Our contract-spraying customers want a battery-powered six-rotor drone that sprays small and steep fields where a tractor cannot go.
One operator brings it in a van, fills it at the field edge and flies it many times a day.

1. Carry 22 L (22 kg) of spray and deliver 0.8 to 2 L/min, carried down into the crop.
2. Hover with a full load for at least 7 minutes on one charge. Total thrust must be at least twice the full weight.
3. Weigh no more than 50 kg at take-off, and no more than 20 kg without liquid and batteries, so that one person can lift it.
4. Take off from a farm track: no more than 2.8 m across the turning rotors.
5. Stow, with propellers off, in a van bay 1,250 by 1,100 mm and 800 mm high. Apart from the propellers, stowing needs no tools.
6. Run on the packs that our customers already charge: 22.2 V, 22 Ah, 194 by 68 by 91 mm, 3.05 kg each. Changing them takes under a minute, without tools.
7. Fill from a jug through an opening of at least 70 mm, with nothing removed but a cap.
8. Keep 70 mm clear of stubble when parked, and survive a 2 g landing with a full tank.
9. Withstand rain, dust, crop chemicals and washing down.
10. A fault in one motor's circuit must not cut power to the others.
11. We plan 300 a year. Works cost should stay near EUR 4,500 with one set of batteries.
12. The maker is a light-metal and plastics shop. It has no means of making carbon-fibre laminate, and a large, costly mould does not pay for a part used only once in each machine.

**Design reasoning**

**What has to be lifted**

The mass budget is 20.7 kg with batteries, or 42.7 kg with 22 kg of spray. With metal where carbon would be lighter, I estimate nearer 23.7 kg, so I size at 45.7 kg until a machine is weighed. Each rotor then hovers at 45.7 × 9.81 / 6 = 75 N. I take 177 N as the peak load per rotor for the structure.

The pack count follows from the limits. One pack gives under 5 minutes. Four packs add 6.1 kg and reach 51.8 kg, over the limit. Two in series give 44.4 V.

**Rotor size against the van bay**

Propellers of 762 mm on a 1,700 mm wheelbase leave 88 mm between discs and span 2,462 mm. Propellers of 864 mm with the same gap would still fit the track, at 2,768 mm. But the longer arm needs its hinge 102 mm further out to hang as far above the ground, and the stowed width grows from 1,122 to 1,326 mm. That misses the bay.

**Arms that thrust holds shut**

The arms could fold up, sideways or down. Folded up, the latch would carry the thrust: 177 N × 443 mm = 78 N m, or 1.35 kN at a 58 mm lever. Folded sideways, each arm is 505 mm long from hinge to the motor pod's nose, but neighbouring hinges are only 407 mm apart.

Folding down wins. The pin lies 30 mm below the tube's axis, so thrust presses the upper faces together. Pin and faces carry about 78 / 0.052 = 1.5 kN, which is 27 MPa in the 6 mm shoulder screw in double shear. The latch holds only the arm's own weight, about 130 N parked and 260 N in a 2 g landing. Its hook has 0.2 mm of play so that it drops fully home; a parked motor sags about 1.5 mm for it.

The hinge stands 407 mm from the centre. The pin is 535 mm above the ground, so the pod's nose hangs 30 mm clear. A hinge inside 377 mm would put it on the ground.

**Tubes and centre body**

Each arm is 40 mm tube with a 1 mm wall in 7075-T6. At the socket's mouth, 177 N × 607 mm = 107 N m gives 92 MPa. A 30 mm tube of equal weight would bend almost twice as far and crowd the leads and hose inside.

Six 6061 sockets stand between two 2 mm plates of 7075, 44 mm apart. The root moment becomes 2.8 kN in each plate, or 0.7 kN per M3 screw. Plates are laser cut; sockets, hinge halves and pod clamps start as sawn profile, so less metal has to be cut away.

**Tank, batteries and legs as one stack**

Packs above the canopy would sit about 280 mm higher and need their own frame. I put them in a well in the tank's top, close under the centre body. They lift about 50 mm and slide out to the right between the legs, after one cam buckle and one plug.

The tank is rotationally moulded HDPE with a 3 mm wall. One simple mould makes the well, sump and filler neck, where a blow mould would cost more than 300 a year can repay. Sixteen blind pockets take heat-set inserts, so no screw pierces the wetted wall. The neck comes forward between two arms and has an 80 mm mouth.

The tank stands on two braces welded to bent leg hoops, all of 6061 tube and aged after welding. At 2 g each leg takes 45.7 × 2 × 9.81 / 4 = 224 N. At the outer clamp's bolt hole, 209 mm inboard of the skid, that gives 47 N m and 137 MPa in bending; the leg's twist adds to it.

**Drives**

Each rotor is direct drive, with a bought stator and magnet ring in our own turned base and bell. There is no reducer.

- Hover asks 2.45 N m at 70 N, so about 2.6 N m at 75 N. The motor is rated at 3.2.
- Scaled the same way, 177 N asks 6.2 N m, but the motor's peak is 6. I count on 171 N.
- Unloaded speed is 120 × 44.4 = 5,330 rpm; peak thrust needs about 4,350.

Two 6901 bearings carry a 12 mm shaft. An M5 screw and washer clamp the inner rings and pass the lift to them. Air enters through holes in the base, and vanes in the bell throw it out.

Propellers are moulded in PA6-GF30, which the shop can make and which serves the cost aim. Each machine takes three of each hand, so 900 a year plus spares share each of the two long moulds. Metal sleeves in the hub take the clamping of the M4 screws. Motor and speed controller share a two-part pod, die cast in A380; 1,800 of each half a year carry those dies.

**Spray through the arms**

A nozzle hangs under every motor, so the downwash carries the droplets. Six nozzles of 0.26 L/min at 3 bar give 1.56 L/min. For 2 L/min they need 3 × (2 / 1.56)² = 4.9 bar, and for 0.8 L/min 0.8 bar. A bought diaphragm pump rated at 10 bar covers both. Flat fans usually need about 1 bar, so the lowest rate calls for smaller tips, still to be chosen. Liquid passes a strainer, flow meter, pump and manifold. The manifold hangs below the bottom plate, so every spray joint is outside the electrical bay.

Each arm carries a power pair, a signal lead and an 8 mm hose inside its tube. The fold draws out at most 38 mm; a loose coil beyond it gives 50 mm.

**Power that fails one arm at a time**

Each arm gets its own 80 A fuse, not yet in the model, and has its own connector on the distribution board. There is no common fuse, because it could stop all six rotors. Six drives at peak draw 456 A; the main plug takes 300 A continuously and 600 A for 10 s. Pulling it is the only isolation.

**Assembly and service**

1. Fit manifold, distribution board and inner arms to the bottom plate. Mast collars go onto their tubes before the hinge forks are bonded.
2. Pin on the finished outer arms and draw leads and hoses through while the body is open.
3. Bolt on the side frames, then the top plate, deck and masts.
4. Slide in the tank with its pump, then fit canopy, batteries and, last, propellers.

Six screws release the canopy for access to the electronics.

**Check against the brief**

- 22 L: estimated at 22.3 L to the tank's roof; to be tested by filling.
- 0.8 to 2 L/min: within the pump's pressure, the lowest rate with smaller tips; flow and penetration to be tested.
- Hover: about 124 A for the drives at 45.7 kg and 3 A for pump and electronics, so 80% of 22 Ah lasts 8.3 minutes. Met by calculation; to be tested.
- Thrust: torque allows 6 × 171 / 448 = 2.3 times the weight. Twice the weight also needs about 4,000 rpm, or 33 V before winding losses; the packs' sag at that load has to be worked out, and peak torque tested.
- Mass: 42.7 kg budgeted and 45.7 kg estimated at take-off; 14.6 and 17.6 kg without batteries. Within both limits; to be weighed.
- Span: met, 2,462 mm.
- Stowed size: met, 1,122 by 976 mm and 720 mm high. Tool-free folding: met.
- Packs: size met, two fit the well. Their series link still needs a connector, so that each pack can go on its charger. Change in a minute: to be tested.
- Filler opening: met, 80 mm, with only the cap removed.
- Stubble: 80 mm under the outlet when empty. With a full tank the foam shoes squash and the legs give a little, so the 70 mm is to be tested.
- 2 g landing: to be tested by dropping.
- Rain, dust, chemicals and washing: to be tested. Boards are varnished and speed controllers potted.
- Separate motor circuits: one fuse per arm, still to be drawn, which must open before the packs' own short-circuit protection; to be tested with a shorted controller.
- 300 a year and cost: not costed; the sum against EUR 4,500 is due before release. Stock tube, sawn profile, the rotational mould and nylon propellers serve them.
- Shop: met. There is no carbon-fibre laminate; of the large parts used once, the tank is rotationally moulded and the canopy formed from sheet.

Some weak spots remain. Taking the propellers off means 24 screws. A folded arm hangs by its weight alone, and needs a catch or strap against swinging in the van. The tank's lock nuts pull on plastic and hollow tube, so they are tightened to only 1 N m; sleeves must be added to take the clamping.

design.py (build123d, millimetres) builds the pieces and their assembly, and ends with product, the parts list, where each made piece names the folder of its shop programs. Its other words: bodies: what moves as one, the first standing still; joins: how the copies of a body hold; joints: a tree, each at 0 in the pose drawn; stops: copies that meet at the end of a range; springs: their two ends; cables: drawn only; order: each copy with the way it comes from, and how far; show: about six seconds of the product at work; carries: the load of its use; yearly: how many are made in a year; spec: the ratings, loads, sizes and flows of such a product; drives: what moves each axis; tools: tool points with their payload; balances: it walks, flies, swims or balances. Part 1 of 4:

FILE: design.py
"""Six-rotor crop sprayer, 22 L, with arms that fold down."""
from functools import cache
from math import acos, atan2, cos, degrees, hypot, radians, sin, tan

from build123d import *


# Layout. Arm frame: x outward, z from the arm's centre line. Body frame: x forward, y to the left.
ARMS = 6
ARM_PITCH = 360 / ARMS
ARM_Z = 565
HEADING = 210
MOTOR_R = 850
MAST_ARMS = (2, 5)
PROP_ANGLES = (6, 9, 18, 10, 15, 8)
CLEAR = {3: 3.4, 4: 4.5, 5: 5.5, 6: 6.6}
PITCH = {3: 0.5, 4: 0.7, 5: 0.8, 6: 1}
BOND_GAP = 0.2
SINK_D = 9  # countersink of an ISO 10642 M4 screw

TUBE_D, TUBE_WALL = 40, 1
TUBE_SEAT = TUBE_D + BOND_GAP
TUBE_START, TUBE_END = 139, 882
ARM_BOLT_R = 163
HOSE_EXIT_R, HOSE_EXIT_D, HOSE_GROMMET_BORE = 765, 16, 12
MAST_LEAD_D = 8  # in the tube's top, which thrust compresses

# Arm socket
SOCKET_START, SOCKET_END = 135, 243
SOCKET_SIDE, SOCKET_CORNER = 44, 3
SOCKET_CONE, SOCKET_CONE_D, SOCKET_NOSE_D = 30, 62, 43
SOCKET_CORE_D, SOCKET_WAIST = 36, (147.5, 160)
SOCKET_SCREWS = [(x, y) for x in (143, 170) for y in (-17.5, 17.5)]
SOCKET_TAP, SOCKET_DRILL = 7.8, 8.7

PLATE_T = 2
PLATE_IN = SOCKET_SIDE / 2
PLATE_OUT = PLATE_IN + PLATE_T
PLATE_LOBE, PLATE_LOBE_W, PLATE_BAY, PLATE_CORNER = 176, 76, 151, 4
TOP_OPENING_D, TOP_WINDOW_R, TOP_WINDOW_D = 156, 110, 28
SPACER_R, SPACER_D, SPACER_TAP = 126, 7, 9
POST_H, POST_AF = 30, 5.5
GROMMET_HOLE, GROMMET_BORE, GROMMET_OD, GROMMET_LIP, GROMMET_BARB = 20, 15, 25, 2, 0.7
HOSE_WAY, GLANDS = (96, -6), [(102, 22), (102, -22)]
GLAND_D, GLAND_HOLE, GLAND_THREAD_L, GLAND_AF, GLAND_H, GLAND_BORE, GLAND_NUT = 16, 16.2, 10, 19, 23, 10, (22, 5)
DECK_D, DECK_T, DECK_POST_H, DECK_POST_R = 200, 2, 10, 90
DECK_HOLE_R, DECK_HOLE_D, DECK_WINDOW_R, DECK_WINDOW_D = 60, 14, 82, 26
DECK_Z = PLATE_OUT + DECK_POST_H
GASKET_T, GASKET_W, GASKET_LIP = 3, 6.5, 3.5
SIDE_BAYS = (60, 120, 240, 300)

# Boards and avionics
PDB_APOTHEM, PDB_T, PDB_POST_H, PDB_POST_R, PDB_HOLE = 64, 2, 20, 64, 3.2
PDB_TAIL_X, PDB_TAIL_W, PDB_TAIL_POST_X = -119, 58, -114
PDB_Z = PDB_POST_H - PLATE_IN
XT90_R, XT90_L, XT90_W, XT90_H, XT90_PITCH, XT90_BACK = 47, 27.2, 20.9, 10.3, 10.9, 2.6  # Amass XT90PW
XT90_PINS, XT90_HOLE, XT90_GRIP_L, PLUG_GRIP = [(XT90_R, way * XT90_PITCH / 2) for way in (-1, 1)], 3.8, 18, 0.04
XT90_MOUTH = XT90_R - XT90_BACK + XT90_L
BATTERY_PADS, BATTERY_PAD_HOLE = [(-100, 14), (-100, -14)], 8
PUMP_PADS, MODULE_PADS = (60, 8), (60, -8)
MANIFOLD_D, MANIFOLD_H, MANIFOLD_PORT_R, MANIFOLD_PORT_Z, MANIFOLD_SCREW_R = 44, 18, 36, 11, 16
CONTROLLER, POWER_MODULE, RECEIVER, BUS_HUB = (72, 48, 16), (30, 44, 14), (30, 44, 13), (50, 22, 12)
POWER_MODULE_AT, RECEIVER_AT, BUS_HUB_AT = (-72, 0), (72, 0), (0, -84)
LAMP_BOARD_D, LAMP_BOARD_T, LAMP_PAD_X = 36, 1.6, 11

# Canopy: profiles as (radius, height) through an arm and between two arms
CANOPY_WALL, CANOPY_RIM, CANOPY_SHOULDER, CANOPY_TOP = 2, -26, 36, 81
CANOPY_SKIRT = CANOPY_RIM - 14
CANOPY_LOBE = [(184, CANOPY_SKIRT), (180, CANOPY_SHOULDER), (128, 65), (100, 71)]
CANOPY_BAY = [(158.5, CANOPY_SKIRT), (155, CANOPY_SHOULDER), (120, 66), (104, 74)]
CANOPY_CROWN = [(108, 60), (92, CANOPY_TOP)]
CANOPY_LOBE_W, CANOPY_DRAFT, CANOPY_EDGE = 92, 3, 5
CANOPY_SEAT_D, CANOPY_SEAT_Z = 15.2, PLATE_OUT + POST_H + CANOPY_WALL
NOTCH_TOP = 23
CANOPY_NOTCHES = [*[(ARM_PITCH * k, 180, 46) for k in range(ARMS)], (HEADING, 155, 48)]  # direction, radius, width

# Camera, height sensor and masts
BRACKET_T = 3
CAMERA_X, CAMERA_Z, CAMERA_SIZE = 178, 10, (48, 72, 26)
CAMERA_FOOT_X, CAMERA_FOOT_SCREW_X, CAMERA_BRACKET_W, CAMERA_SCREW_Y, CAMERA_LEAD_D = 133, 141, 44, 14, 8
CAMERA_SCREW_Z, CAMERA_LAMP_D, CAMERA_LAMP_Y = 5, 14, 22
SENSOR_SIZE, SENSOR_SCREW_X, SENSOR_FLANGE_T, SENSOR_STRIP, SENSOR_OFFSET = (44, 34, 22), 28, 3, (150, 36), 8
MAST_R, MAST_D, MAST_WALL, MAST_FOOT, MAST_TOP = 253, 14, 1, 22, 146
COLLAR_D, COLLAR_W, COLLAR_TOWER, COLLAR_EAR, COLLAR_EAR_T, COLLAR_SLIT, COLLAR_SCREW_Z = 46, 18, 32, 31, 6, 4.5, -26.5
DISH_D, DISH_H, DISH_HUB_D, DISH_HUB_H, GNSS_H = 56, 4, 20, 10, 9

# Fold and latch, from the fold's mating face
FOLD_R, FOLD_RANGE = 407, 90
HINGE_L, HINGE_AF, HINGE_CHAMFER, HINGE_WEB, HINGE_WAY_D = 50, 44, 12, 4, 36
HINGE_PIN_Z, HINGE_PIN_D, LUG_R, LUG_FOOT, LUG_W, TONGUE_W, FORK_GAP = -30, 6, 7.5, 28, 20, 10, 10.2
HINGE_BUSH_D, SHOULDER_PLAY = 8, 0.03
RIVET_X, RIVET_HOLE, RIVET_GRIP = 43, 3.1, (HINGE_AF - TUBE_D) / 2 + TUBE_WALL
RIVET_D, RIVET_HEAD, RIVET_CROWN, RIVET_BULB = 3, 6.3, 1.3, 4.3
RIB_W, HINGE_FILLET = 10, 4.2
HEEL_FROM, HEEL_TO, HEEL_TIP, STOP_FROM, STOP_T = 12, 22, 6, 16.5, 3  # the heel bears 13 kN if an arm is let fall
LUG_BROW, WAY_CHAMFER = 2.6, 1
LATCH_X, LATCH_Z, LATCH_PIN_D, LATCH_RANGE, EAR_R = 11, 29, 4, 15, 5
LATCH_PIN_RIDGE, LATCH_PIN_PLAY, LATCH_SLOT_R = 0.1, 0.1, 2.2
LATCH_NOSE, LATCH_TAIL, LATCH_TOP, LATCH_W, LATCH_SLOT, LATCH_ROOF = -19, 29, 40, 20, 10.4, 35
TOOTH_X, TOOTH_FOOT, TOOTH_W, TOOTH_TOP, HOOK_Z, HOOK_PLAY = -13, -2.5, 6, 30.5, 26, 0.2
SPRING_X, SPRING_D, SPRING_WIRE, SPRING_COILS, SPRING_FREE = 22, 5.5, 0.7, 7, 17.5
SPRING_SEAT_D, SPRING_FOOT, SPRING_HEAD, SPRING_PAD_Z = 7, 23, 37, 24.5

# Motor pod, from the motor's axis; rows are (height, inset from the outline)
POD_NOSE, POD_NOSE_R, POD_TAIL, POD_W, POD_TAIL_CUT = 62, 56, -134, 84, 16
POD_FLOOR, POD_SEAM, POD_TOP, POD_WALL = 22, 36, 53, 1.6
POD_TOP_OUTSIDE = [(POD_SEAM, 0), (42, 0.25), (POD_TOP, 11.25)]
POD_TOP_INSIDE = [(POD_SEAM, 1.5), (41.3, 1.95), (POD_TOP - POD_WALL, 12)]
POD_TRAY_OUTSIDE = [(POD_SEAM, 0), (31, 0.25), (POD_FLOOR, 9.25)]
POD_TRAY_INSIDE = [(POD_SEAM, 1.5), (31.7, 1.9), (POD_FLOOR + POD_WALL, 10)]
POD_SCREWS = [(38, -24), (38, 24), (-108, -24), (-108, 24)]
POD_BOSS_D, POD_DRAFT, POD_PAD_D, POD_PAD_Z = 6.5, 3, 52, 49.5
POD_TAP, ESC_TAP = (8, 10), (5.5, 6.8)  # thread and drill depths
POD_WAY_X, POD_WAY_D = -15, 22
ESC_X, ESC_SIZE, ESC_LUG, ESC_LUG_Z, ESC_PAD_T, ESC_GAP = -85, (64, 36, 14), 23.5, 43, 1.5, 1.2
CLAMP_FROM, CLAMP_W, CLAMP_TOP, CLAMP_GAP, CLAMP_D, CLAMP_SEAT_Z, CLAMP_SEAT_D, CLAMP_HOLE = -53, 54, 13, 0.6, 44, -3, 7, 3.2
CLAMP_MOUTH, CLAMP_RIVET_X = 42, -42  # the rivet sets the pod upright on its tube
CLAMP_TO = TUBE_END - MOTOR_R
CLAMP_SCREWS = [(x, y) for x in (-26, 5) for y in (-24, 24)]
LENS_H, LENS_BARREL, LENS_SPIGOT, LENS_WALL = 17, 7, 8, 2
LENS_GAP = 0.5  # to the tube's raw bore, filled with silicone

# Drop tube and nozzle, from the clevis bolt. Its friction holds the lean and gives way to a knock; it is not listed as a joint
DROP_X, DROP_Z, DROP_LEAN, DROP_LUG_W, DROP_LUG_R, DROP_SLOT, CLEVIS_HOLE = -4, -34, 10, 8, 7, 8.1, 4.2
DROP_HEAD_D, DROP_HEAD_TOP, DROP_HEAD_R, DROP_HEAD_END, DROP_FLATS, DROP_SLOT_END = 24, 8, 11.5, -20, 19, -9
DROP_D, DROP_END, DROP_BORE, DROP_BORE_TOP = 18, -112, 6.5, -51
DROP_THREAD_D, DROP_THREAD_PITCH, DROP_THREAD_L, DROP_RELIEF, DROP_RELIEF_D = 14, 1.5, 12, 3, 11.8
DROP_PORT_Z, DROP_PORT_X, DROP_PORT_FLAT = -56, -7.8, 14
NOZZLE_VALVE_Z, NOZZLE_CAP_Z, NOZZLE_TIP_Z = -134, -149, -175
NOZZLE_SEAL, NOZZLE_SEAL_GAP = (7, 13, 1.2), 1  # bore, outside and thickness

# Motor 8515, from the pod's top face
MOTOR_D, MOTOR_H = 93, 44
BASE_FOOT_D, BASE_FLARE, BASE_RIM, BASE_FLOOR, BASE_RIM_WALL = 66, 4, 13, 5.5, 1.5
PILOT_D, PILOT_H, MOTOR_PCD, BASE_BOSS_D, BASE_BOSS_H, BASE_WELL, BASE_WELL_D = 30, 2, 42, 9, 9, 2.8, 75
PHASE_X, PHASE_D = -26, 13
INLETS, INLET_R, INLET_D = 12, 39.5, 10  # they let air in and water out
STATOR_D, STATOR_H, STATOR_Z, STATOR_BORE, STATOR_SHOULDER_D, SLOTS, POLES = 85, 15, 17.5, 32, 35, 36, 42
HUB_TOP = STATOR_Z + STATOR_H
BEARING_BORE, BEARING_D, BEARING_W, BEARING_INNER_D, BEARING_LAND_D, BEARING_PRESS = 12, 24, 6, 15.8, 22, 0.01  # 6901
RING_Z, RING_TOP, RING_WALL, MAGNET_T = 14, 36, 1.6, 1.9
BELL_SPIGOT, BELL_ROOF, BELL_BOSS_D, BELL_RECESS_D = 2, 2, 34, 87
BELL_Z = RING_TOP - BELL_SPIGOT
VANES, VANE_T, VANE_Z, VANE_ROOT_R, AIR_GROOVE_W, AIR_GROOVE_D = 8, 2, 37, 4.2, 3, 85  # the bell is a fan that draws air through the stator
SHAFT_COLLAR_D, SHAFT_COLLAR_H, SHAFT_PRESS, SHAFT_END_Z, SHAFT_TAP, SHAFT_FILLET = 17, 2, 0.03, 0.3, 11, 0.5
SHAFT_BORE, SHAFT_BORE_Z = 7, 20
SLEEVE_D, SLEEVE_BORE, RETAINER_T = 15, 12.1, 1.5

# Propeller 30 x 13: 70 N at 2650 rpm, 177 N at 4350 rpm. Stations are (radius, width, middle, thickness, blade angle, rise)
PROP_HUB_D, PROP_HUB_H, PROP_BORE, PROP_PCD, PROP_LAND = 40, 13, 10, 26, 0.9
HUB_D, HUB_SPACER_H, HUB_CAP_H = 38, 12, 5
HUB_LIGHTENING_R, HUB_LIGHTENING_D, HUB_LIGHTENING_DEPTH = 13.8, 8, 8.5
PROP_Z = MOTOR_H + HUB_SPACER_H + PROP_HUB_H / 2
PROP_STATIONS = [(0, 28, 0, 6, 0, 0), (32, 36, 0, 6, 10, 0), (64, 57, 0, 6, 19, 0), (96, 69, 0, 5.9, 21.5, 0), (128, 70, 0, 5.7, 20.5, 0), (160, 66, 0, 5.4, 18.2, 0.3), (192, 61, 0, 5, 15.3, 0.6),
                 (224, 56, 0, 4.6, 13.2, 1), (256, 50.5, 0, 4.1, 11.6, 1.5), (288, 44.5, 0, 3.5, 10.3, 2.1), (320, 38, 0, 2.9, 9.3, 2.9), (352, 29.5, -0.7, 2.3, 8.5, 3.7), (381, 14, -4, 1.6, 8, 4.5)]
PROP_CAMBER, PROP_NOSE = 0.04, 1.1  # thick toward the leading edge, so that nylon keeps its twist to 5400 rpm
PROP_WALL, PROP_RIB, LIMITER_D, LIMITER_HOLE = 2.5, 2, 6, 6.1

# Landing gear, in the body frame
LEG_D, LEG_WALL, LEG_BEND_R = 22, 1.5, 50
LEG_TOP = (ARM_BOLT_R * cos(radians(ARM_PITCH / 2)), 139, -37.5)
SHOE_T, SHOE_L, SHOE_X = 10, 110, 190
LEG_FOOT = (328, 290, LEG_D / 2 + SHOE_T - ARM_Z)
LEG_STUB_Y = 6
LEG_CLAMP_W, LEG_CLAMP_L, LEG_CLAMP_BELOW = 26, 16, 13.5
LEG_CLAMP_PLAY, LEG_CLAMP_SLIT = 0.2, 1.5
LEG_BOLT_Y = (20, ARM_BOLT_R * sin(radians(ARM_PITCH / 2)))
BRACE_D, BRACE_Y, BRACE_Z, BRACE_KNEE_X, BRACE_BEND_R, BRACE_SHORT = 18, 176, -289, 170, 50, 7
BRACE_WALL = 1.5

# Tank, from the shelf that lies on the braces; outlines are (x, z) and (y, z)
TANK_Z = BRACE_Z + BRACE_D / 2
TANK_WALL, TANK_EDGE, TANK_TOP, TANK_BOTTOM, TANK_PARTING = 3, 11, 120, -138, 12
TANK_UPPER_SIDE = [(175, 0), (175, 58), (156, TANK_TOP), (-152, TANK_TOP), (-178, 102), (-192, 45), (-192, 0)]
TANK_UPPER_END = [(192, 0), (192, 22), (153, TANK_TOP)]
SLOPE_ANGLE, SLOPE_FOOT_X, SLOPE_HEAD_X = 42, 58, 171
TANK_LOWER_SIDE = [(SLOPE_HEAD_X, 40), (SLOPE_HEAD_X, TANK_BOTTOM + (SLOPE_HEAD_X - SLOPE_FOOT_X) * tan(radians(SLOPE_ANGLE))), (SLOPE_FOOT_X, TANK_BOTTOM), (-45, TANK_BOTTOM), (-145, -72), (-178, 22), (-178, 40)]
TANK_LOWER_END = [(62, TANK_BOTTOM), (146, -72), (168, 20), (168, 40)]
WELL_X, WELL_SIZE, WELL_Z, WELL_DRAFT, WELL_CORNER, WELL_COVE = 15, (202, 144), 76, 3, 10, 5
GUTTER_Y, GUTTER_W = -36, 18  # drains the battery well to the rear
GROOVE_X, GROOVE_W, GROOVE_FLOOR, GROOVE_BACK = 64, 40, 21, (163, 136)
TANK_BOLT_HOLE, TANK_BLEND, TANK_LIP, TANK_COVE = 7, 3, 6, 1.5
NECK_D, NECK_ELBOW, NECK_LEAN, NECK_BEND_R, NECK_L = 96, (250, 105), 18, 60, 64
THROAT_W, THROAT_FROM, THROAT_RISE, THROAT_L = 56, (120, 87), 15, 114
NECK_MOUTH_D, NECK_THREAD_D, NECK_THREAD_PITCH, NECK_THREAD_Z = 80, 99.4, 5, -11
CAP_BORE, CAP_THREAD_D, CAP_GROOVE_W, CAP_GROOVE_Z, CAP_RELIEF_Z, CAP_ROOF = 97.2, 100.2, 3, -10.7, (-4, 0.5), 1.7
SUMP_D, SUMP_Z, OUTLET_D, OUTLET_H = 62, -169, 36, 33
OUTLET_THREAD_D, OUTLET_PITCH, OUTLET_THREAD_L = 26, 1.5, 10
SUMP_BOSS_D, SUMP_BOSS_L, SUMP_FLANGE_D, SUMP_FLANGE_T = 34, 9, 42, 3
POCKET_L, BOSS_D, BOSS_L, BOSS_EDGE = 9, 13.9, 12.2, 4.6  # the pocket of an insert, and what the melt builds over it
CAP_D, CAP_H, CAP_WALL, CAP_RIBS, CAP_SEAL_T, VENT_X, VENT_D = 105, 22, 2.5, 24, 2.5, 26, 8
INSERT_AF, INSERT_L, INSERT_FLANGE_D, INSERT_FLANGE_T = 7, 8, 9, 1.5
VENT_STALK, VENT_HEAD = (4, 44), (9, 11)  # diameter and length
VENT_BARB, CAP_SEAL_GRIP = 0.4, 0.8
TRAY_SIZE, TRAY_T, TRAY_SCREWS = (184, 126), 3, [(WELL_X + x, y) for x in (-80, 80) for y in (-54, 54)]
PACK_SIZE, PACK_EDGE = (194, 68, 91), 7
PAD_SIZE, PAD_X = (20, 92, 2), 80
STRAP_X, STRAP_W, STRAP_T = -32, 25, INSERT_FLANGE_T
BAND_X, BAND_W, BAND_T = 0, 16, 0.9
ANCHOR_Y, ANCHOR_SIZE, ANCHOR_SCREW_X = 118, (50, 14), 17.2
PLUG_AT, PLUG_SCREW_X, PLUG_SOCKET, PLUG_BODY, PLUG_PITCH = (-122, 88), 27, (40, 38, 28), (26, 34, 20), 16
PUMP_ALONG, PUMP_HEIGHT, PUMP_SCREWS = 131, 30, [(x, y) for x in (-48, 2) for y in (-35, 35)]
PUMP_MOTOR_D, PUMP_PORT_X, PUMP_PORT_Y = 52, 55, 40
METER_AT, METER_SCREW_Y, METER_PORT_X, METER_PORT_Z = (95, 85), 20, 32, 12
SUCTION_D, HOSE_D, SUCTION_PORT_D, SPOUT_X, SPOUT_Z = 12, 8, 17, 34, -23.5


def polar(r, angle):
    return r * cos(radians(angle)), r * sin(radians(angle))


def turned(points, angle):
    return [(x * cos(radians(angle)) - y * sin(radians(angle)), x * sin(radians(angle)) + y * cos(radians(angle))) for x, y in points]


def shrunk(points, by):
    """A polygon with every side moved inward."""
    after = [*points[1:], points[0]]
    by *= 1 if sum(a[0] * b[1] - a[1] * b[0] for a, b in zip(points, after)) > 0 else -1
    corners = []
    for a, b, c in zip([points[-1], *points], points, after):
        u, v = (Vector(*b) - Vector(*a)).normalized(), (Vector(*c) - Vector(*b)).normalized()
        shift = Vector(-u.Y - v.Y, u.X + v.X) * (by / (1 + u.dot(v)))
        corners.append((b[0] + shift.X, b[1] + shift.Y))
    return corners


def both_sides(half):
    return [*half, *[(-x, y) for x, y in reversed(half)]]


def outline(plane, points):
    with BuildSketch(plane) as sketch:
        with BuildLine():
            Polyline(*points, close=True)
        make_face()
    return sketch.sketch


def spun(points):
    """A solid of revolution about z from (radius, height) corners."""
    with BuildPart() as part:
        revolve(outline(Plane.XZ, points), Axis.Z)
    return part.part


def rod(d, start, end):
    start, end = Vector(*start), Vector(*end)
    return Solid.make_cylinder(d / 2, (end - start).length, Plane(start, z_dir=end - start))


def drilled(d, at, way, depth):
    """The room of a blind hole, with the drill's 118 degree point."""
    return Plane(at, z_dir=way) * spun([(0, 0), (d / 2, 0), (d / 2, depth), (0, depth + d / 2 / tan(radians(59)))])


def tapped(d, at, way, thread, depth):
    """The room of a blind tapped hole and of its core drill."""
    core = (d - PITCH[d]) / 2
    return Plane(at, z_dir=way) * spun([(0, 0), (d / 2, 0), (d / 2, thread), (core, thread), (core, depth), (0, depth + core / tan(radians(59)))])


def frustum(d, at, height, draft):
    """A drafted boss that is d across at its free end and grows toward its root, height away along z."""
    root = d / 2 + abs(height) * tan(radians(draft))
    return Pos(*at) * spun([(0, 0), (d / 2, 0), (root, height), (0, height)])


UP, DOWN = (0, 0, 1), (0, 0, -1)
FOOT = (Align.CENTER, Align.CENTER, Align.MIN)
HEAD = (Align.CENTER, Align.CENTER, Align.MAX)
BAYS = [ARM_PITCH * k for k in range(ARMS)]
LOBES = [a + ARM_PITCH / 2 for a in BAYS]


# ---------------------------------------------------------------- canopy
def hexagon_stack(profile, rotation):
    """A profile seen from three sides, an edge radius inside the canopy's outer face."""
    corners = shrunk(both_sides(profile), CANOPY_EDGE)
    with BuildPart() as stack:
        for k, angle in enumerate(BAYS[:3]):
            extrude(outline(Plane.YZ.rotated((0, 0, angle + rotation)), corners), 300, both=True, mode=Mode.INTERSECT if k else Mode.ADD)
    return stack.part


@cache
def canopy_body(inset):
    """The canopy's filled shape, so much inside its outer face; it runs on below the rim."""
    lean = (CANOPY_TOP - CANOPY_SKIRT) * tan(radians(CANOPY_DRAFT))
    lobe = shrunk(both_sides([(CANOPY_LOBE_W / 2, CANOPY_SKIRT), (CANOPY_LOBE_W / 2 - lean, CANOPY_TOP)]), CANOPY_EDGE)
    bays, lobes, crown = hexagon_stack(CANOPY_BAY, 0), hexagon_stack(CANOPY_LOBE, 30), hexagon_stack(CANOPY_CROWN, 0)
    with BuildPart() as body:
        add(bays)
        for angle in BAYS[:3]:
            extrude(outline(Plane.YZ.rotated((0, 0, angle)), lobe), 200, both=True)
        add(lobes, mode=Mode.INTERSECT)
        add(crown)
        offset(amount=CANOPY_EDGE - inset, kind=Kind.ARC)
        add([frustum(CANOPY_SEAT_D + inset, (*polar(SPACER_R, a), CANOPY_SEAT_Z - inset), 20, 11 + 2 * inset) for a in LOBES], mode=Mode.SUBTRACT)  # the sheet thins toward each seat
    return body.part


def make_canopy():
    with BuildPart() as canopy:
        add(canopy_body(0))
        add(canopy_body(CANOPY_WALL), mode=Mode.SUBTRACT)
        split(bisect_by=Plane.XY.offset(CANOPY_RIM), keep=Keep.TOP)
        with BuildSketch(Plane.XY.offset(NOTCH_TOP)):
            for angle, r, width in CANOPY_NOTCHES:
                with Locations(Rot(0, 0, angle) * Pos(r, 0)):
                    Rectangle(16, width)
        extrude(amount=-60, mode=Mode.SUBTRACT)
        add([rod(CLEAR[3], (*polar(SPACER_R, a), 40), (*polar(SPACER_R, a), CANOPY_TOP)) for a in LOBES], mode=Mode.SUBTRACT)
    return canopy.part


# ---------------------------------------------------------------- tank
SLOPE = Plane((SLOPE_FOOT_X, 0, TANK_BOTTOM), x_dir=(cos(radians(SLOPE_ANGLE)), 0, sin(radians(SLOPE_ANGLE))), z_dir=(sin(radians(SLOPE_ANGLE)), 0, -cos(radians(SLOPE_ANGLE))))
NECK_WAY = Vector(sin(radians(NECK_LEAN)), 0, cos(radians(NECK_LEAN)))
NECK_BEND = Vector(NECK_ELBOW[0], 0, NECK_ELBOW[1])
NECK_ROOT = NECK_BEND - SLOPE.x_dir * 165
MOUTH = Plane(NECK_BEND + NECK_WAY * NECK_L, x_dir=(NECK_WAY.Z, 0, -NECK_WAY.X), z_dir=NECK_WAY)
SUMP_FLOOR = Pos(0, 0, SUMP_Z) * Rot(180, 0, 0)
TANK_BOLTS = [(x, y) for y in (BRACE_Y, -BRACE_Y) for x in (GROOVE_X, -GROOVE_X)]
ANCHOR_SCREWS = [(STRAP_X + x, y) for y in (ANCHOR_Y, -ANCHOR_Y) for x in (-ANCHOR_SCREW_X, ANCHOR_SCREW_X)]
PLUG_SCREWS = [(PLUG_AT[0], PLUG_AT[1] + y) for y in (-PLUG_SCREW_X, PLUG_SCREW_X)]
TANK_INSERTS = [*[SLOPE.location * Pos(PUMP_ALONG + x, y) for x, y in PUMP_SCREWS],
                *[SLOPE.location * Pos(METER_AT[0], METER_AT[1] + y) for y in (-METER_SCREW_Y, METER_SCREW_Y)],
                *[Pos(x, y, WELL_Z) for x, y in TRAY_SCREWS],
                *[Pos(x, y, TANK_TOP) for x, y in ANCHOR_SCREWS + PLUG_SCREWS]]


def rounded_block(side, end, edge, inset):
    """What a side outline and an end outline have in common, with round edges, so much inside its faces."""
    with BuildPart() as block:
        extrude(outline(Plane.XZ, shrunk(side, edge)), 300, both=True)
        extrude(outline(Plane.YZ, shrunk(end, edge)), 300, both=True, mode=Mode.INTERSECT)
        offset(amount=edge - inset, kind=Kind.ARC)
    return block.part


def hollow_block(side, end, corner, floor, grow):
    """The same for a recess, with a radius in its corners and a smaller one at its floor, so much outside its faces."""
    with BuildPart() as block:
        extrude(outline(Plane.XZ, shrunk(side, -grow)), 300, both=True)
        extrude(outline(Plane.YZ, shrunk(end, -grow)), 300, both=True, mode=Mode.INTERSECT)
        fillet(block.edges().filter_by(lambda e: abs((e % 0).Z) > 0.5), corner + grow)
        fillet(block.edges().group_by(Axis.Z)[0], floor + grow)
    return block.part


def helix_quarters(section, z, quarters):
    """A section of (radius, height over z) corners, swept right-handed in quarter turns."""
    rise = NECK_THREAD_PITCH / 4
    with BuildPart() as turn:
        sweep(outline(Plane.XZ, [(r, z + h) for r, h in section]), Helix(NECK_THREAD_PITCH, rise, section[0][0], (0, 0, z)), is_frenet=True)
    return [Pos(0, 0, k * rise) * Rot(0, 0, 90 * k) * turn.part for k in quarters]


def neck_body(inset, beyond):
    with BuildPart() as neck:
        with BuildLine() as path:
            FilletPolyline(NECK_ROOT, NECK_BEND, MOUTH.origin + NECK_WAY * beyond, radius=NECK_BEND_R)
        with BuildSketch(Plane(NECK_ROOT, x_dir=(0, 1, 0), z_dir=SLOPE.x_dir)):
            Circle(NECK_D / 2 - inset)
        sweep(path=path.line)
    return neck.part


def throat_body(inset):
    """It joins the neck to the roof and rises toward the mouth, so that no air is trapped."""
    with BuildPart() as throat:
        with BuildSketch(Plane((THROAT_FROM[0], 0, THROAT_FROM[1]), x_dir=(0, 1, 0), z_dir=(cos(radians(THROAT_RISE)), 0, sin(radians(THROAT_RISE))))):
            with Locations((0, -THROAT_W / 4)):
                SlotCenterToCenter(THROAT_W / 2, THROAT_W - 2 * inset, rotation=90)
        extrude(amount=THROAT_L)
    return throat.part


def sump_body(inset):
    with BuildPart() as sump:
        with BuildSketch(Plane.XZ) as half:
            corners = shrunk(both_sides([(SUMP_D / 2 - 2, SUMP_Z), (SUMP_D / 2 + 1, TANK_BOTTOM + 20)]), inset)[:2]
            Polygon((0, corners[0][1]), *corners, (0, corners[1][1]), align=None)
            fillet(half.vertices().sort_by_distance((*corners[0], 0))[0], 8 - inset)
        revolve(axis=Axis.Z)
    return sump.part


def well_body(grow):
    """The battery well and its gutter, so much outside their faces."""
    with BuildPart() as well:
        with BuildSketch(Plane.XY.offset(WELL_Z - grow)) as plan:
            with Locations((WELL_X, 0)):
                Rectangle(*WELL_SIZE)
            with Locations((WELL_X, GUTTER_Y)):
                Rectangle(260, GUTTER_W, align=(Align.MAX, Align.CENTER))
            fillet(plan.vertices().filter_by(lambda v: v.X > -WELL_SIZE[0]), WELL_CORNER)
            if grow:
                offset(amount=grow * (1 - tan(radians(WELL_DRAFT))), kind=Kind.INTERSECTION)
        extrude(amount=TANK_TOP - WELL_Z + 20, taper=-WELL_DRAFT)
        fillet(well.edges().group_by(Axis.Z)[0].filter_by(lambda e: e.center().X > -WELL_SIZE[0]), WELL_COVE + grow)
    return well.part


def insert_room(length):
    """The hexagon of an insert, under its face."""
    with BuildPart() as room:
        with BuildSketch():
            RegularPolygon(INSERT_AF / 2, 6, major_radius=False)
        extrude(amount=-length)
    return room.part


def insert_bosses():
    with BuildPart() as boss:
        Cylinder(BOSS_D / 2, BOSS_L, align=HEAD)
        fillet(boss.edges().group_by(Axis.Z)[0], BOSS_EDGE)
    return [place * boss.part for place in TANK_INSERTS]


def insert_rooms():
    pocket = insert_room(POCKET_L)
    return [place * pocket for place in TANK_INSERTS]


def creases(part, beside):
    """The edges at which faces meet at an angle, but for the circles about some points."""
    normals = {}
    for face in part.faces():
        for edge in face.edges():
            if edge.length > 0.01 and not (edge.geom_type == GeomType.CIRCLE and any((edge.arc_center - p).length < 2 * TANK_WALL for p in beside)):
                normals.setdefault(edge, []).append(face.normal_at(edge @ 0.5))
    return [edge for edge, pair in normals.items() if pair[0].get_angle(pair[-1]) > 2]


@cache
def tank_body(inset):
    """The tank's filled shape, so much inside its outer face."""
    well, high = well_body(inset), TANK_TOP + 30
    back = GROOVE_BACK[0] + (GROOVE_BACK[1] - GROOVE_BACK[0]) * (high - GROOVE_FLOOR) / (TANK_TOP - GROOVE_FLOOR)
    groove = hollow_block(both_sides([(GROOVE_W / 2 - 2, GROOVE_FLOOR), (GROOVE_W / 2 + 3, high)]), [(GROOVE_BACK[0], GROOVE_FLOOR), (230, GROOVE_FLOOR), (230, high), (back, high)], 8, 4, inset)
    upper, lower = rounded_block(TANK_UPPER_SIDE, both_sides(TANK_UPPER_END), TANK_EDGE, inset), rounded_block(TANK_LOWER_SIDE, both_sides(TANK_LOWER_END), TANK_EDGE, inset)
    crest, root = NECK_THREAD_D / 2, NECK_D / 2 - 0.3
    ridge = [MOUTH.location * part for part in helix_quarters([(crest, -0.8), (crest, 0.8), (root, 1.4), (root, -1.4)], NECK_THREAD_Z, range(5))]
    neck, throat, sump, bosses, ends = neck_body(inset, -inset), throat_body(inset), sump_body(inset), insert_bosses(), (MOUTH.origin,)
    with BuildPart() as body:
        add(upper)
        add(lower)
        add(neck)
        add(throat)
        add(sump)
        fillet(creases(body.part, ends), TANK_BLEND + inset)
        add(well, mode=Mode.SUBTRACT)
        add([Pos(x, 0, 0) * Rot(0, 0, 0 if y > 0 else 180) * groove for x, y in TANK_BOLTS], mode=Mode.SUBTRACT)
        fillet(creases(body.part, ends), TANK_LIP - inset)
        add([rod(TANK_BOLT_HOLE + 2 * inset, (x, y, -10), (x, y, GROOVE_FLOOR + 10)) for x, y in TANK_BOLTS], mode=Mode.SUBTRACT)
        if inset:
            add(bosses, mode=Mode.SUBTRACT)
            fillet(creases(body.part, ()), TANK_COVE)
        else:
            add(ridge)
    return body.part


@cache
def tank_moulding():
    """No screw pierces its wall: pins stand in the mould, and the melt closes over each in a blind pocket."""
    outside, inside, rooms = tank_body(0), tank_body(TANK_WALL), insert_rooms()
    with BuildPart() as tank:
        add(outside)
        add(inside, mode=Mode.SUBTRACT)
        add(rooms, mode=Mode.SUBTRACT)
    return tank.part


def make_tank():
    moulding = tank_moulding()
    with BuildPart() as tank:
        add(moulding)
        add(rod(NECK_MOUTH_D, MOUTH.origin - NECK_WAY * 6, MOUTH.origin + NECK_WAY), mode=Mode.SUBTRACT)
        add(rod(SUMP_BOSS_D, (0, 0, SUMP_Z), (0, 0, TANK_BOTTOM)), mode=Mode.SUBTRACT)
    return tank.part


def cap_hollow():
    return frustum(CAP_BORE, (0, 0, CAP_ROOF), CAP_WALL - CAP_H, 0.55)


@cache
def cap_blank():
    """Its origin is the tank's mouth. A straight-pull mould leaves the bore plain, and the thread is cut afterwards"""
    roof, rim, hollow = CAP_ROOF, CAP_ROOF + CAP_WALL - CAP_H, cap_hollow()
    with BuildPart() as cap:
        add(spun([(0, rim), (CAP_D / 2, rim), (CAP_D / 2 - 0.3, roof + CAP_WALL), (0, roof + CAP_WALL)]))
        fillet(cap.edges().group_by(Axis.Z)[-1].filter_by(GeomType.CIRCLE), 2)
        add([frustum(3.2, (*polar(CAP_D / 2 - 0.6, 360 * (k + 0.5) / CAP_RIBS), roof - 1), rim - roof + 1, 1.2) for k in range(CAP_RIBS)])
        add(hollow, mode=Mode.SUBTRACT)
        add(rod(VENT_D, (VENT_X, 0, 0), (VENT_X, 0, 10)), mode=Mode.SUBTRACT)
    return cap.part


def make_filler_cap():
    root, clear, half, blank = CAP_THREAD_D / 2, CAP_BORE / 2 - 1, CAP_GROOVE_W / 2, cap_blank()
    groove = helix_quarters([(root, -half), (root, half), (clear, half), (clear, -half)], CAP_GROOVE_Z, range(-8, 7))
    with BuildPart() as cap:
        add(blank)
        add(rod(CAP_THREAD_D + 0.2, (0, 0, CAP_RELIEF_Z[0]), (0, 0, CAP_RELIEF_Z[1])), mode=Mode.SUBTRACT)
        for quarter in groove:
            add(quarter, mode=Mode.SUBTRACT)
    return cap.part


def make_cap_seal():
    with BuildPart() as seal:
        with BuildSketch():
            Circle((CAP_BORE + CAP_SEAL_GRIP) / 2)
            Circle(NECK_MOUTH_D / 2 - 2, mode=Mode.SUBTRACT)
        extrude(amount=CAP_SEAL_T)
    return seal.part


# ---------------------------------------------------------------- landing gear
def leg_point(z):
    """The front left leg's centre line at a height."""
    top, foot = Vector(*LEG_TOP), Vector(*LEG_FOOT)
    return top + (foot - top) * ((z - top.Z) / (foot.Z - top.Z))


def fore_and_aft(points):
    return [*[Vector(*p) for p in points], *[Vector(-p[0], p[1], p[2]) for p in reversed(points)]]


HOOP_PATH = fore_and_aft([(LEG_TOP[0], LEG_STUB_Y, LEG_TOP[2]), LEG_TOP, LEG_FOOT])
BRACE_KNEE = Vector(BRACE_KNEE_X, BRACE_Y, BRACE_Z)
BRACE_PATH = fore_and_aft([tuple(leg_point(BRACE_Z) + (BRACE_KNEE - leg_point(BRACE_Z)).normalized() * BRACE_SHORT), tuple(BRACE_KNEE)])


def bent_tube(points, d, wall, radius):
    with BuildPart() as tube:
        with BuildLine() as path:
            FilletPolyline(*points, radius=radius)
        with BuildSketch(Plane(points[0], z_dir=points[1] - points[0])):
            Circle(d / 2)
            Circle(d / 2 - wall, mode=Mode.SUBTRACT)
        sweep(path=path.line)
    return tube.part


def make_leg_hoop():
    tube = bent_tube(HOOP_PATH, LEG_D, LEG_WALL, LEG_BEND_R)
    with BuildPart() as hoop:
        add(tube)
        with Locations(*[(x, y, LEG_TOP[2]) for x in (LEG_TOP[0], -LEG_TOP[0]) for y in LEG_BOLT_Y]):
            Cylinder(CLEAR[4] / 2, LEG_D + 2, mode=Mode.SUBTRACT)
    return hoop.part


def make_brace():
    tube = bent_tube(BRACE_PATH, BRACE_D, BRACE_WALL, BRACE_BEND_R)
    with BuildPart() as brace:
        add(tube)
        for top, foot in ((1, 2), (4, 3)):
            add(rod(LEG_D, HOOP_PATH[top], HOOP_PATH[foot]), mode=Mode.SUBTRACT)
        with Locations((GROOVE_X, BRACE_Y, BRACE_Z), (-GROOVE_X, BRACE_Y, BRACE_Z)):
            Cylinder(CLEAR[6] / 2, BRACE_D + 2, mode=Mode.SUBTRACT)
    return brace.part


def leg_clamp_section():
    with BuildSketch(Plane.XZ) as section:
        with Locations((0, -LEG_CLAMP_BELOW)):
            Rectangle(LEG_CLAMP_W, LEG_CLAMP_BELOW - PLATE_OUT - LEG_TOP[2], align=(Align.CENTER, Align.MIN))
        fillet(section.vertices().group_by(Axis.Y)[0], 8)
        fillet(section.vertices().group_by(Axis.Y)[-1], 1)
        Circle((LEG_D + LEG_CLAMP_PLAY) / 2, mode=Mode.SUBTRACT)
    return section.sketch


def make_leg_clamp():
    """Slit on one side: its bolt draws it shut on the tube."""
    section = leg_clamp_section()
    with BuildPart() as clamp:
        extrude(section, LEG_CLAMP_L / 2, both=True)
        Cylinder(CLEAR[4] / 2, 40, mode=Mode.SUBTRACT)
        Box(LEG_CLAMP_W, LEG_CLAMP_L, LEG_CLAMP_SLIT, align=(Align.MIN, Align.CENTER, Align.CENTER), mode=Mode.SUBTRACT)
    return clamp.part


def make_skid_shoe():
    with BuildPart() as shoe:
        with BuildSketch(Plane.YZ):
            Circle(LEG_D / 2 + SHOE_T)
            Circle(LEG_D / 2, mode=Mode.SUBTRACT)
            with Locations((0, 3)):
                Rectangle(3 * LEG_D, 2 * LEG_D, align=(Align.CENTER, Align.MIN), mode=Mode.SUBTRACT)
        extrude(amount=SHOE_L / 2, both=True)
    return shoe.part


PROP_SCREWS = [polar(PROP_PCD / 2, 90 * k) for k in range(4)]


def blade_stations(hand):
    """Tip to tip: x, the low and the high y, the mid-line's height at each, the thickness, and 1 if the high y leads."""
    rows = []
    for side, stations in ((-1, PROP_STATIONS[:0:-1]), (1, PROP_STATIONS)):
        for r, width, middle, thick, angle, rise in stations:
            lead, lift = side * hand, width / 2 * tan(radians(angle))
            rows.append((side * r, lead * middle - width / 2, lead * middle + width / 2, rise - lead * lift, rise + lead * lift, thick, lead * min(r / PROP_STATIONS[2][0], 1)))
    return rows


def blade_section(x, y0, y1, z0, z1, thick, lead):
    """A cambered aerofoil of two cubic curves, fullest toward the leading edge, with a land at each edge."""
    swell = [0, *[(thick - PROP_LAND) * (4 / 3 + side * PROP_NOSE * lead) / (1 + 0.13 * abs(lead)) for side in (-1, 1)], 0]
    arch = 4 / 3 * PROP_CAMBER * (y1 - y0) * abs(lead)
    back, face = ([Vector(x, y0 + (y1 - y0) * k / 3, z0 + (z1 - z0) * k / 3 + (arch if t else 0) + way * (PROP_LAND + t) / 2) for k, t in enumerate(swell)] for way in (1, -1))
    return Face(Wire([Edge.make_bezier(*back), Edge.make_line(back[-1], face[-1]), Edge.make_bezier(*face[::-1]), Edge.make_line(face[0], back[0])]))


@cache
def blades(hand):
    """hand: 1 turns anticlockwise from above, -1 clockwise."""
    sections = [blade_section(*row) for row in blade_stations(hand)]
    with BuildPart() as pair:
        loft(sections)
    return pair.part


@cache
def hub_pockets():
    """They core the hub out from below, between its screw bosses."""
    with BuildPart() as pockets:
        with BuildSketch(Plane.XY.offset(-PROP_HUB_H / 2)) as plan:
            Circle(PROP_HUB_D / 2 - PROP_WALL)
            for angle in (0, 90):
                Rectangle(PROP_HUB_D, LIMITER_D + 2 * PROP_RIB - 1, rotation=angle, mode=Mode.SUBTRACT)
            fillet(plan.vertices(), 2)
        extrude(amount=PROP_HUB_H - PROP_WALL, taper=1)
    return pockets.part


@cache
def propeller_blank(hand):
    """Without its bore."""
    half, pair, pockets = PROP_HUB_H / 2, blades(hand), hub_pockets()
    with BuildPart() as prop:
        add(pair)
        add(spun([(0, -half), (PROP_HUB_D / 2 - 0.3, -half), (PROP_HUB_D / 2, 0), (PROP_HUB_D / 2 - 0.3, half), (0, half)]))
        add([rod(LIMITER_HOLE, (x, y, -half), (x, y, half)) for x, y in PROP_SCREWS], mode=Mode.SUBTRACT)
        add(pockets, mode=Mode.SUBTRACT)
    return prop.part


def propeller(hand):
    with BuildPart() as prop:
        add(propeller_blank(hand))
        Cylinder(PROP_BORE / 2, 2 * PROP_HUB_H, mode=Mode.SUBTRACT)
    return prop.part


def make_propeller_cw():
    return propeller(-1)


def make_propeller_ccw():
    return propeller(1)


# ---------------------------------------------------------------- motor pod
def pod_section(z, inset, corner):
    half, tail, r, centre = POD_W / 2 - inset, POD_TAIL + inset, POD_NOSE_R - inset, POD_NOSE - POD_NOSE_R
    cut, shoulder = POD_TAIL_CUT - inset * (2 - 2 ** 0.5), centre + (r * r - half * half) ** 0.5
    with BuildSketch(Plane.XY.offset(z)) as section:
        with BuildLine():
            Polyline((shoulder, half), (tail + cut, half), (tail, half - cut), (tail, cut - half), (tail + cut, -half), (shoulder, -half))
            ThreePointArc((shoulder, -half), (centre + r, 0), (shoulder, half))
        make_face()
        fillet(section.vertices(), corner)
    return section.sketch


@cache
def pod_body(rows, corner):
    sections = [pod_section(z, inset, corner) for z, inset in rows]
    with BuildPart() as body:
        loft(sections, ruled=True)
    return body.part


MOTOR_SCREWS = [polar(MOTOR_PCD / 2, 45 + 90 * k) for k in range(4)]
ESC_SCREWS = [(ESC_X, -ESC_LUG), (ESC_X, ESC_LUG)]


@cache
def pod_top_casting():
    roof = POD_TOP - POD_WALL
    outside, inside = pod_body(tuple(POD_TOP_OUTSIDE), 6), pod_body(tuple(POD_TOP_INSIDE), 4)
    with BuildPart() as top:
        add(outside)
        add(inside, mode=Mode.SUBTRACT)
        add(frustum(POD_PAD_D, (0, 0, POD_PAD_Z), roof + 0.5 - POD_PAD_Z, 30))
        for x, y in POD_SCREWS:
            add(frustum(POD_BOSS_D, (x, y, POD_SEAM), roof + 0.5 - POD_SEAM, POD_DRAFT))
        for x, y in ESC_SCREWS:
            add(frustum(POD_BOSS_D, (x, y, ESC_LUG_Z), roof + 0.5 - ESC_LUG_Z, POD_DRAFT + 1))
        add(frustum(PILOT_D - 2, (0, 0, POD_TOP), POD_PAD_Z - 1 - POD_TOP, 6), mode=Mode.SUBTRACT)
    return top.part


def make_pod_top():
    with BuildPart() as top:
        add(pod_top_casting())
        for d, x, y in [(PILOT_D, 0, 0), (PHASE_D, PHASE_X, 0), *[(CLEAR[4], x, y) for x, y in MOTOR_SCREWS]]:
            add(rod(d, (x, y, POD_PAD_Z - 1), (x, y, POD_TOP)), mode=Mode.SUBTRACT)
        for x, y in POD_SCREWS:
            add(tapped(3, (x, y, POD_SEAM), UP, *POD_TAP), mode=Mode.SUBTRACT)
        for x, y in ESC_SCREWS:
            add(tapped(3, (x, y, ESC_LUG_Z), UP, *ESC_TAP), mode=Mode.SUBTRACT)
    return top.part


def saddle_body(inset, top):
    """The block under the tray that sits on the tube."""
    foot = CLAMP_TOP + CLAMP_GAP + inset
    with BuildPart() as saddle:
        for z in (foot, top):
            grow = 2 * (z - foot) * tan(radians(POD_DRAFT + inset / 2)) - 2 * inset
            with BuildSketch(Plane.XY.offset(z)):
                with Locations(((CLAMP_FROM + CLAMP_TO) / 2 - 0.5, 0)):
                    RectangleRounded(CLAMP_TO - CLAMP_FROM - 1 + grow, CLAMP_W + 1 + grow, 3.5 - inset)
        loft()
        add(rod(TUBE_D + 2 * inset, (POD_TAIL, 0, 0), (POD_NOSE, 0, 0)), mode=Mode.SUBTRACT)
    return saddle.part


@cache
def pod_tray_casting():
    floor = POD_FLOOR + POD_WALL
    outside, inside = pod_body(tuple(POD_TRAY_OUTSIDE), 6), pod_body(tuple(POD_TRAY_INSIDE), 4)
    saddle, hollow = saddle_body(0, POD_FLOOR + 1), saddle_body(POD_WALL + 0.4, floor + 1)
    with BuildPart() as tray:
        add(outside)
        add(saddle)
        add(inside, mode=Mode.SUBTRACT)
        add(hollow, mode=Mode.SUBTRACT)
        for x, y in POD_SCREWS:
            add(frustum(POD_BOSS_D, (x, y, POD_SEAM), floor - 0.5 - POD_SEAM, POD_DRAFT))
        for x, y in CLAMP_SCREWS:
            add(frustum(POD_BOSS_D - 1, (x, y, floor + 1), CLAMP_TOP + CLAMP_GAP + 1 - floor - 1, POD_DRAFT))
        add(frustum(POD_WAY_D, (POD_WAY_X, 0, CLAMP_TOP + 1), 12, 5), mode=Mode.SUBTRACT)
    return tray.part


def make_pod_tray():
    with BuildPart() as tray:
        add(pod_tray_casting())
        for x, y in POD_SCREWS:
            add(rod(CLEAR[3], (x, y, POD_FLOOR), (x, y, POD_SEAM)), mode=Mode.SUBTRACT)
        for x, y in CLAMP_SCREWS:
            add(rod(3, (x, y, CLAMP_TOP), (x, y, POD_FLOOR + 4)), mode=Mode.SUBTRACT)
    return tray.part


def clamp_section(rib):
    """The clamp's extruded profile, with the rib that the drop tube's lug is cut from."""
    with BuildSketch(Plane.YZ) as section:
        Polygon(*both_sides([(7, -CLAMP_D / 2), (16, -16), (CLAMP_W / 2, CLAMP_SEAT_Z), (CLAMP_W / 2, CLAMP_TOP)]), align=None)
        if rib:
            Rectangle(DROP_LUG_W, DROP_LUG_R - DROP_Z + 0.5, align=(Align.CENTER, Align.MAX))
        Circle(TUBE_D / 2, mode=Mode.SUBTRACT)
        Polygon(*both_sides([(TUBE_D / 2, 0), (CLAMP_MOUTH / 2, 2), (CLAMP_MOUTH / 2, TUBE_D)]), align=None, mode=Mode.SUBTRACT)
    return section.sketch


def make_pod_clamp():
    section = clamp_section(False)
    with BuildPart() as clamp:
        extrude(Pos(CLAMP_FROM, 0, 0) * section, CLAMP_TO - CLAMP_FROM, dir=(1, 0, 0))
        with BuildSketch(Plane.XZ) as lug:
            with Locations((DROP_X, DROP_Z)):
                Circle(DROP_LUG_R)
                Rectangle(2 * DROP_LUG_R, -CLAMP_D / 2 - DROP_Z, align=(Align.CENTER, Align.MIN))
            with Locations((DROP_X, -CLAMP_D / 2)):
                Rectangle(40, 1, align=(Align.CENTER, Align.MIN))
            fillet(lug.vertices().filter_by(lambda v: abs(v.Y + CLAMP_D / 2) < 0.01 and abs(v.X - DROP_X) < 10), 3.5)
            with Locations((DROP_X, DROP_Z)):
                Circle(CLEVIS_HOLE / 2, mode=Mode.SUBTRACT)
        extrude(amount=DROP_LUG_W / 2, both=True)
        for x, y in CLAMP_SCREWS:
            add(rod(CLAMP_HOLE, (x, y, -TUBE_D), (x, y, CLAMP_TOP)), mode=Mode.SUBTRACT)
            add(rod(CLAMP_SEAT_D, (x, y, -TUBE_D), (x, y, CLAMP_SEAT_Z)), mode=Mode.SUBTRACT)
        add(rod(RIVET_HOLE, (CLAMP_RIVET_X, 0, 0), (CLAMP_RIVET_X, 0, -CLAMP_D)), mode=Mode.SUBTRACT)
    return clamp.part


def make_lamp_lens():
    r, spigot = TUBE_D / 2, TUBE_D / 2 - TUBE_WALL - LENS_GAP / 2
    with BuildPart() as lens:
        with BuildSketch(Plane.XZ):
            with BuildLine():
                Polyline((r - 0.3, LENS_BARREL), (r, 0), (spigot, 0), (spigot - 0.1, -LENS_SPIGOT), (spigot - LENS_WALL, -LENS_SPIGOT), (spigot - LENS_WALL - 0.2, LENS_BARREL))
                TangentArc((0, LENS_H - LENS_WALL), (spigot - LENS_WALL - 0.2, LENS_BARREL), tangent=(1, 0))
                Line((0, LENS_H - LENS_WALL), (0, LENS_H))
                TangentArc((0, LENS_H), (r - 0.3, LENS_BARREL), tangent=(1, 0))
            make_face()
        revolve(axis=Axis.Z)
    return lens.part

# ---------------------------------------------------------------- centre body
SPACERS = [polar(SPACER_R, a) for a in BAYS]
DECK_POSTS = [polar(DECK_POST_R, a) for a in SIDE_BAYS]
PDB_POSTS = [*[polar(PDB_POST_R, a) for a in SIDE_BAYS], (PDB_TAIL_POST_X, 0)]
GROMMETS = [*BATTERY_PADS, *[turned([HOSE_WAY], a)[0] for a in LOBES]]
MANIFOLD_SCREWS = [polar(MANIFOLD_SCREW_R, a) for a in SIDE_BAYS[::2]]
CAMERA_FOOT_SCREWS = [(CAMERA_FOOT_SCREW_X, -CAMERA_SCREW_Y / 2), (CAMERA_FOOT_SCREW_X, CAMERA_SCREW_Y / 2)]
INNER_LEG_BOLTS = [(x, y) for y in (LEG_BOLT_Y[0], -LEG_BOLT_Y[0]) for x in (LEG_TOP[0], -LEG_TOP[0])]
PLATE_HOLES = [(3.2, [p for a in LOBES for p in turned(SOCKET_SCREWS, a)]), (CLEAR[4], [polar(ARM_BOLT_R, a) for a in LOBES]), (CLEAR[3], SPACERS)]
BOTTOM_HOLES = [(GROMMET_HOLE, GROMMETS), (GLAND_HOLE, GLANDS), (CLEAR[3], PDB_POSTS + MANIFOLD_SCREWS), (CLEAR[4], INNER_LEG_BOLTS)]
TOP_HOLES = [(TOP_OPENING_D, [(0, 0)]), (TOP_WINDOW_D, [polar(TOP_WINDOW_R, a + ARM_PITCH / 4) for a in BAYS + LOBES]), (CLEAR[3], DECK_POSTS + CAMERA_FOOT_SCREWS)]
CAMERA_HOLES = [(CLEAR[3], -CAMERA_SCREW_Y), (CAMERA_LEAD_D, 0), (CLEAR[3], CAMERA_SCREW_Y)]
CAMERA_BRACKET_LOW = CAMERA_Z - CAMERA_SIZE[2] / 2 - 4


def plate_outline(grow=0):
    root = (PLATE_BAY - PLATE_LOBE_W / 4) / cos(radians(30))
    lobe = [(root, -PLATE_LOBE_W / 2), (PLATE_LOBE, -PLATE_LOBE_W / 2), (PLATE_LOBE, PLATE_LOBE_W / 2), (root, PLATE_LOBE_W / 2)]
    return shrunk([p for a in LOBES for p in turned(lobe, a)], -grow)


def centre_plate(holes):
    with BuildPart() as plate:
        with BuildSketch() as plan:
            Polygon(*plate_outline(), align=None)
            fillet(plan.vertices(), PLATE_CORNER)
            for d, places in PLATE_HOLES + holes:
                with Locations(*places):
                    Circle(d / 2, mode=Mode.SUBTRACT)
        extrude(amount=PLATE_T)
    return plate.part


def make_bottom_plate():
    return centre_plate(BOTTOM_HOLES)


def make_top_plate():
    return centre_plate(TOP_HOLES)


def make_deck():
    with BuildPart() as deck:
        with BuildSketch():
            Circle(DECK_D / 2)
            with PolarLocations(DECK_HOLE_R, ARMS, LOBES[0]):
                Circle(DECK_HOLE_D / 2, mode=Mode.SUBTRACT)
            with Locations(*[polar(DECK_WINDOW_R, a) for a in LOBES[:-2] + LOBES[-1:]]):
                Circle(DECK_WINDOW_D / 2, mode=Mode.SUBTRACT)
            with Locations(*DECK_POSTS):
                Circle(CLEAR[3] / 2, mode=Mode.SUBTRACT)
        extrude(amount=DECK_T)
    return deck.part


def make_canopy_gasket():
    with BuildPart() as gasket:
        with BuildSketch() as plan:
            Polygon(*plate_outline(GASKET_LIP), align=None)
            Polygon(*plate_outline(GASKET_LIP - GASKET_W), align=None, mode=Mode.SUBTRACT)
            fillet(plan.vertices(), 2)
        extrude(amount=GASKET_T)
    return gasket.part


def make_spacer():
    with BuildPart() as spacer:
        Cylinder(SPACER_D / 2, 2 * PLATE_IN)
        chamfer(spacer.edges().filter_by(GeomType.CIRCLE), 0.3)
        for way in (1, -1):
            add(tapped(3, (0, 0, way * PLATE_IN), (0, 0, -way), SPACER_TAP, SPACER_TAP + 2), mode=Mode.SUBTRACT)
    return spacer.part


def board_outline():
    """A hexagon with a tail for the battery leads."""
    corners = [polar(PDB_APOTHEM / cos(radians(30)), a) for a in BAYS]
    root = corners[3][0] + PDB_TAIL_W / 2 * tan(radians(30))
    return [*corners[:3], (root, PDB_TAIL_W / 2), (PDB_TAIL_X, PDB_TAIL_W / 2), (PDB_TAIL_X, -PDB_TAIL_W / 2), (root, -PDB_TAIL_W / 2), *corners[4:]]


def make_distribution_board():
    with BuildPart() as board:
        with BuildSketch():
            Polygon(*board_outline(), align=None)
            with Locations(*PDB_POSTS):
                Circle(PDB_HOLE / 2, mode=Mode.SUBTRACT)
            with Locations(*BATTERY_PADS):
                Circle(BATTERY_PAD_HOLE / 2, mode=Mode.SUBTRACT)
            with Locations(*[p for a in LOBES for p in turned(XT90_PINS, a)]):
                Circle(XT90_HOLE / 2, mode=Mode.SUBTRACT)
        extrude(amount=PDB_T)
    return board.part


def make_lamp_board():
    with BuildPart() as board:
        Cylinder(LAMP_BOARD_D / 2, LAMP_BOARD_T, align=FOOT)
    return board.part


def make_camera_bracket():
    top, face, low = PLATE_IN, CAMERA_X, CAMERA_BRACKET_LOW
    with BuildPart() as bracket:
        with BuildSketch(Plane.XZ) as side:
            Polygon((CAMERA_FOOT_X, top - BRACKET_T), (face - BRACKET_T, top - BRACKET_T), (face - BRACKET_T, low), (face, low), (face, top), (CAMERA_FOOT_X, top), align=None)
            fillet(side.vertices().sort_by_distance((face, top, 0))[0], 2 * BRACKET_T)
            fillet(side.vertices().sort_by_distance((face - BRACKET_T, top - BRACKET_T, 0))[0], BRACKET_T)
        extrude(amount=CAMERA_BRACKET_W / 2, both=True)
        for x, y in CAMERA_FOOT_SCREWS:
            add(rod(CLEAR[3], (x, y, top - BRACKET_T), (x, y, top)), mode=Mode.SUBTRACT)
        for d, y in CAMERA_HOLES:
            add(rod(d, (face - BRACKET_T, y, CAMERA_SCREW_Z), (face, y, CAMERA_SCREW_Z)), mode=Mode.SUBTRACT)
    return bracket.part


def strip(size, holes):
    with BuildPart() as part:
        with BuildSketch():
            RectangleRounded(*size, 4)
            for d, x, y in holes:
                with Locations((-x, y), (x, y)):
                    Circle(d / 2, mode=Mode.SUBTRACT)
        extrude(amount=BRACKET_T)
    return part.part


def make_battery_pad():
    with BuildPart() as pad:
        with BuildSketch():
            RectangleRounded(*PAD_SIZE[:2], 2)
        extrude(amount=PAD_SIZE[2])
    return pad.part


def make_sensor_bracket():
    return strip(SENSOR_STRIP, [(CLEAR[6], GROOVE_X, SENSOR_OFFSET), (CLEAR[3], SENSOR_SCREW_X, -SENSOR_OFFSET)])


def make_strap_plate():
    return strip(ANCHOR_SIZE, [(CLEAR[4], ANCHOR_SCREW_X, 0)])


def make_battery_tray():
    with BuildPart() as tray:
        with BuildSketch():
            RectangleRounded(*TRAY_SIZE, 10)
            with GridLocations(46, 58, 3, 2):
                RectangleRounded(38, 48, 8, mode=Mode.SUBTRACT)
        extrude(amount=TRAY_T)
        with Locations(*[(x - WELL_X, y, TRAY_T) for x, y in TRAY_SCREWS]):
            CounterSinkHole(CLEAR[4] / 2, SINK_D / 2, counter_sink_angle=90)
    return tray.part


# ---------------------------------------------------------------- arm root and masts
def make_arm_socket():
    """It lies along z; its x is the arm's z."""
    cone, nose = SOCKET_END - SOCKET_CONE, SOCKET_NOSE_D / 2
    with BuildPart() as socket:
        with BuildSketch(Plane.XY.offset(SOCKET_START)):
            RectangleRounded(SOCKET_SIDE, SOCKET_SIDE, SOCKET_CORNER)
        extrude(amount=SOCKET_END - SOCKET_START)
        add(spun([(SOCKET_CORE_D / 2, SOCKET_START), (SOCKET_CONE_D / 2, SOCKET_START), (SOCKET_CONE_D / 2, cone), (nose, SOCKET_END), (TUBE_SEAT / 2 + 0.5, SOCKET_END),
                  (TUBE_SEAT / 2, SOCKET_END - 0.5), (TUBE_SEAT / 2, TUBE_START), (SOCKET_CORE_D / 2, TUBE_START)]), mode=Mode.INTERSECT)
        add(sleeve(SOCKET_NOSE_D, SOCKET_CONE_D, *SOCKET_WAIST), mode=Mode.SUBTRACT)
        add(rod(CLEAR[4], (-PLATE_OUT, 0, ARM_BOLT_R), (PLATE_OUT, 0, ARM_BOLT_R)), mode=Mode.SUBTRACT)
        for way in (1, -1):
            for r, y in SOCKET_SCREWS:
                add(tapped(3, (way * PLATE_IN, y, r), (-way, 0, 0), SOCKET_TAP, SOCKET_DRILL), mode=Mode.SUBTRACT)
    return socket.part


def arm_tube(start, end, holes):
    """holes: (diameter, x, the way out through the wall)."""
    with BuildPart() as tube:
        with BuildSketch(Plane.YZ.offset(start)):
            Circle(TUBE_D / 2)
            Circle(TUBE_D / 2 - TUBE_WALL, mode=Mode.SUBTRACT)
        extrude(amount=end - start)
        for d, x, way in holes:
            add(rod(d, (x, 0, 0), Vector(x, 0, 0) + Vector(*way) * TUBE_D), mode=Mode.SUBTRACT)
    return tube.part


SIDES = ((0, 1, 0), (0, -1, 0))
INNER_TUBE = (TUBE_START, FOLD_R - HINGE_WEB, [(CLEAR[4], ARM_BOLT_R, UP), (CLEAR[4], ARM_BOLT_R, DOWN), *[(RIVET_HOLE, FOLD_R - RIVET_X, way) for way in SIDES]])
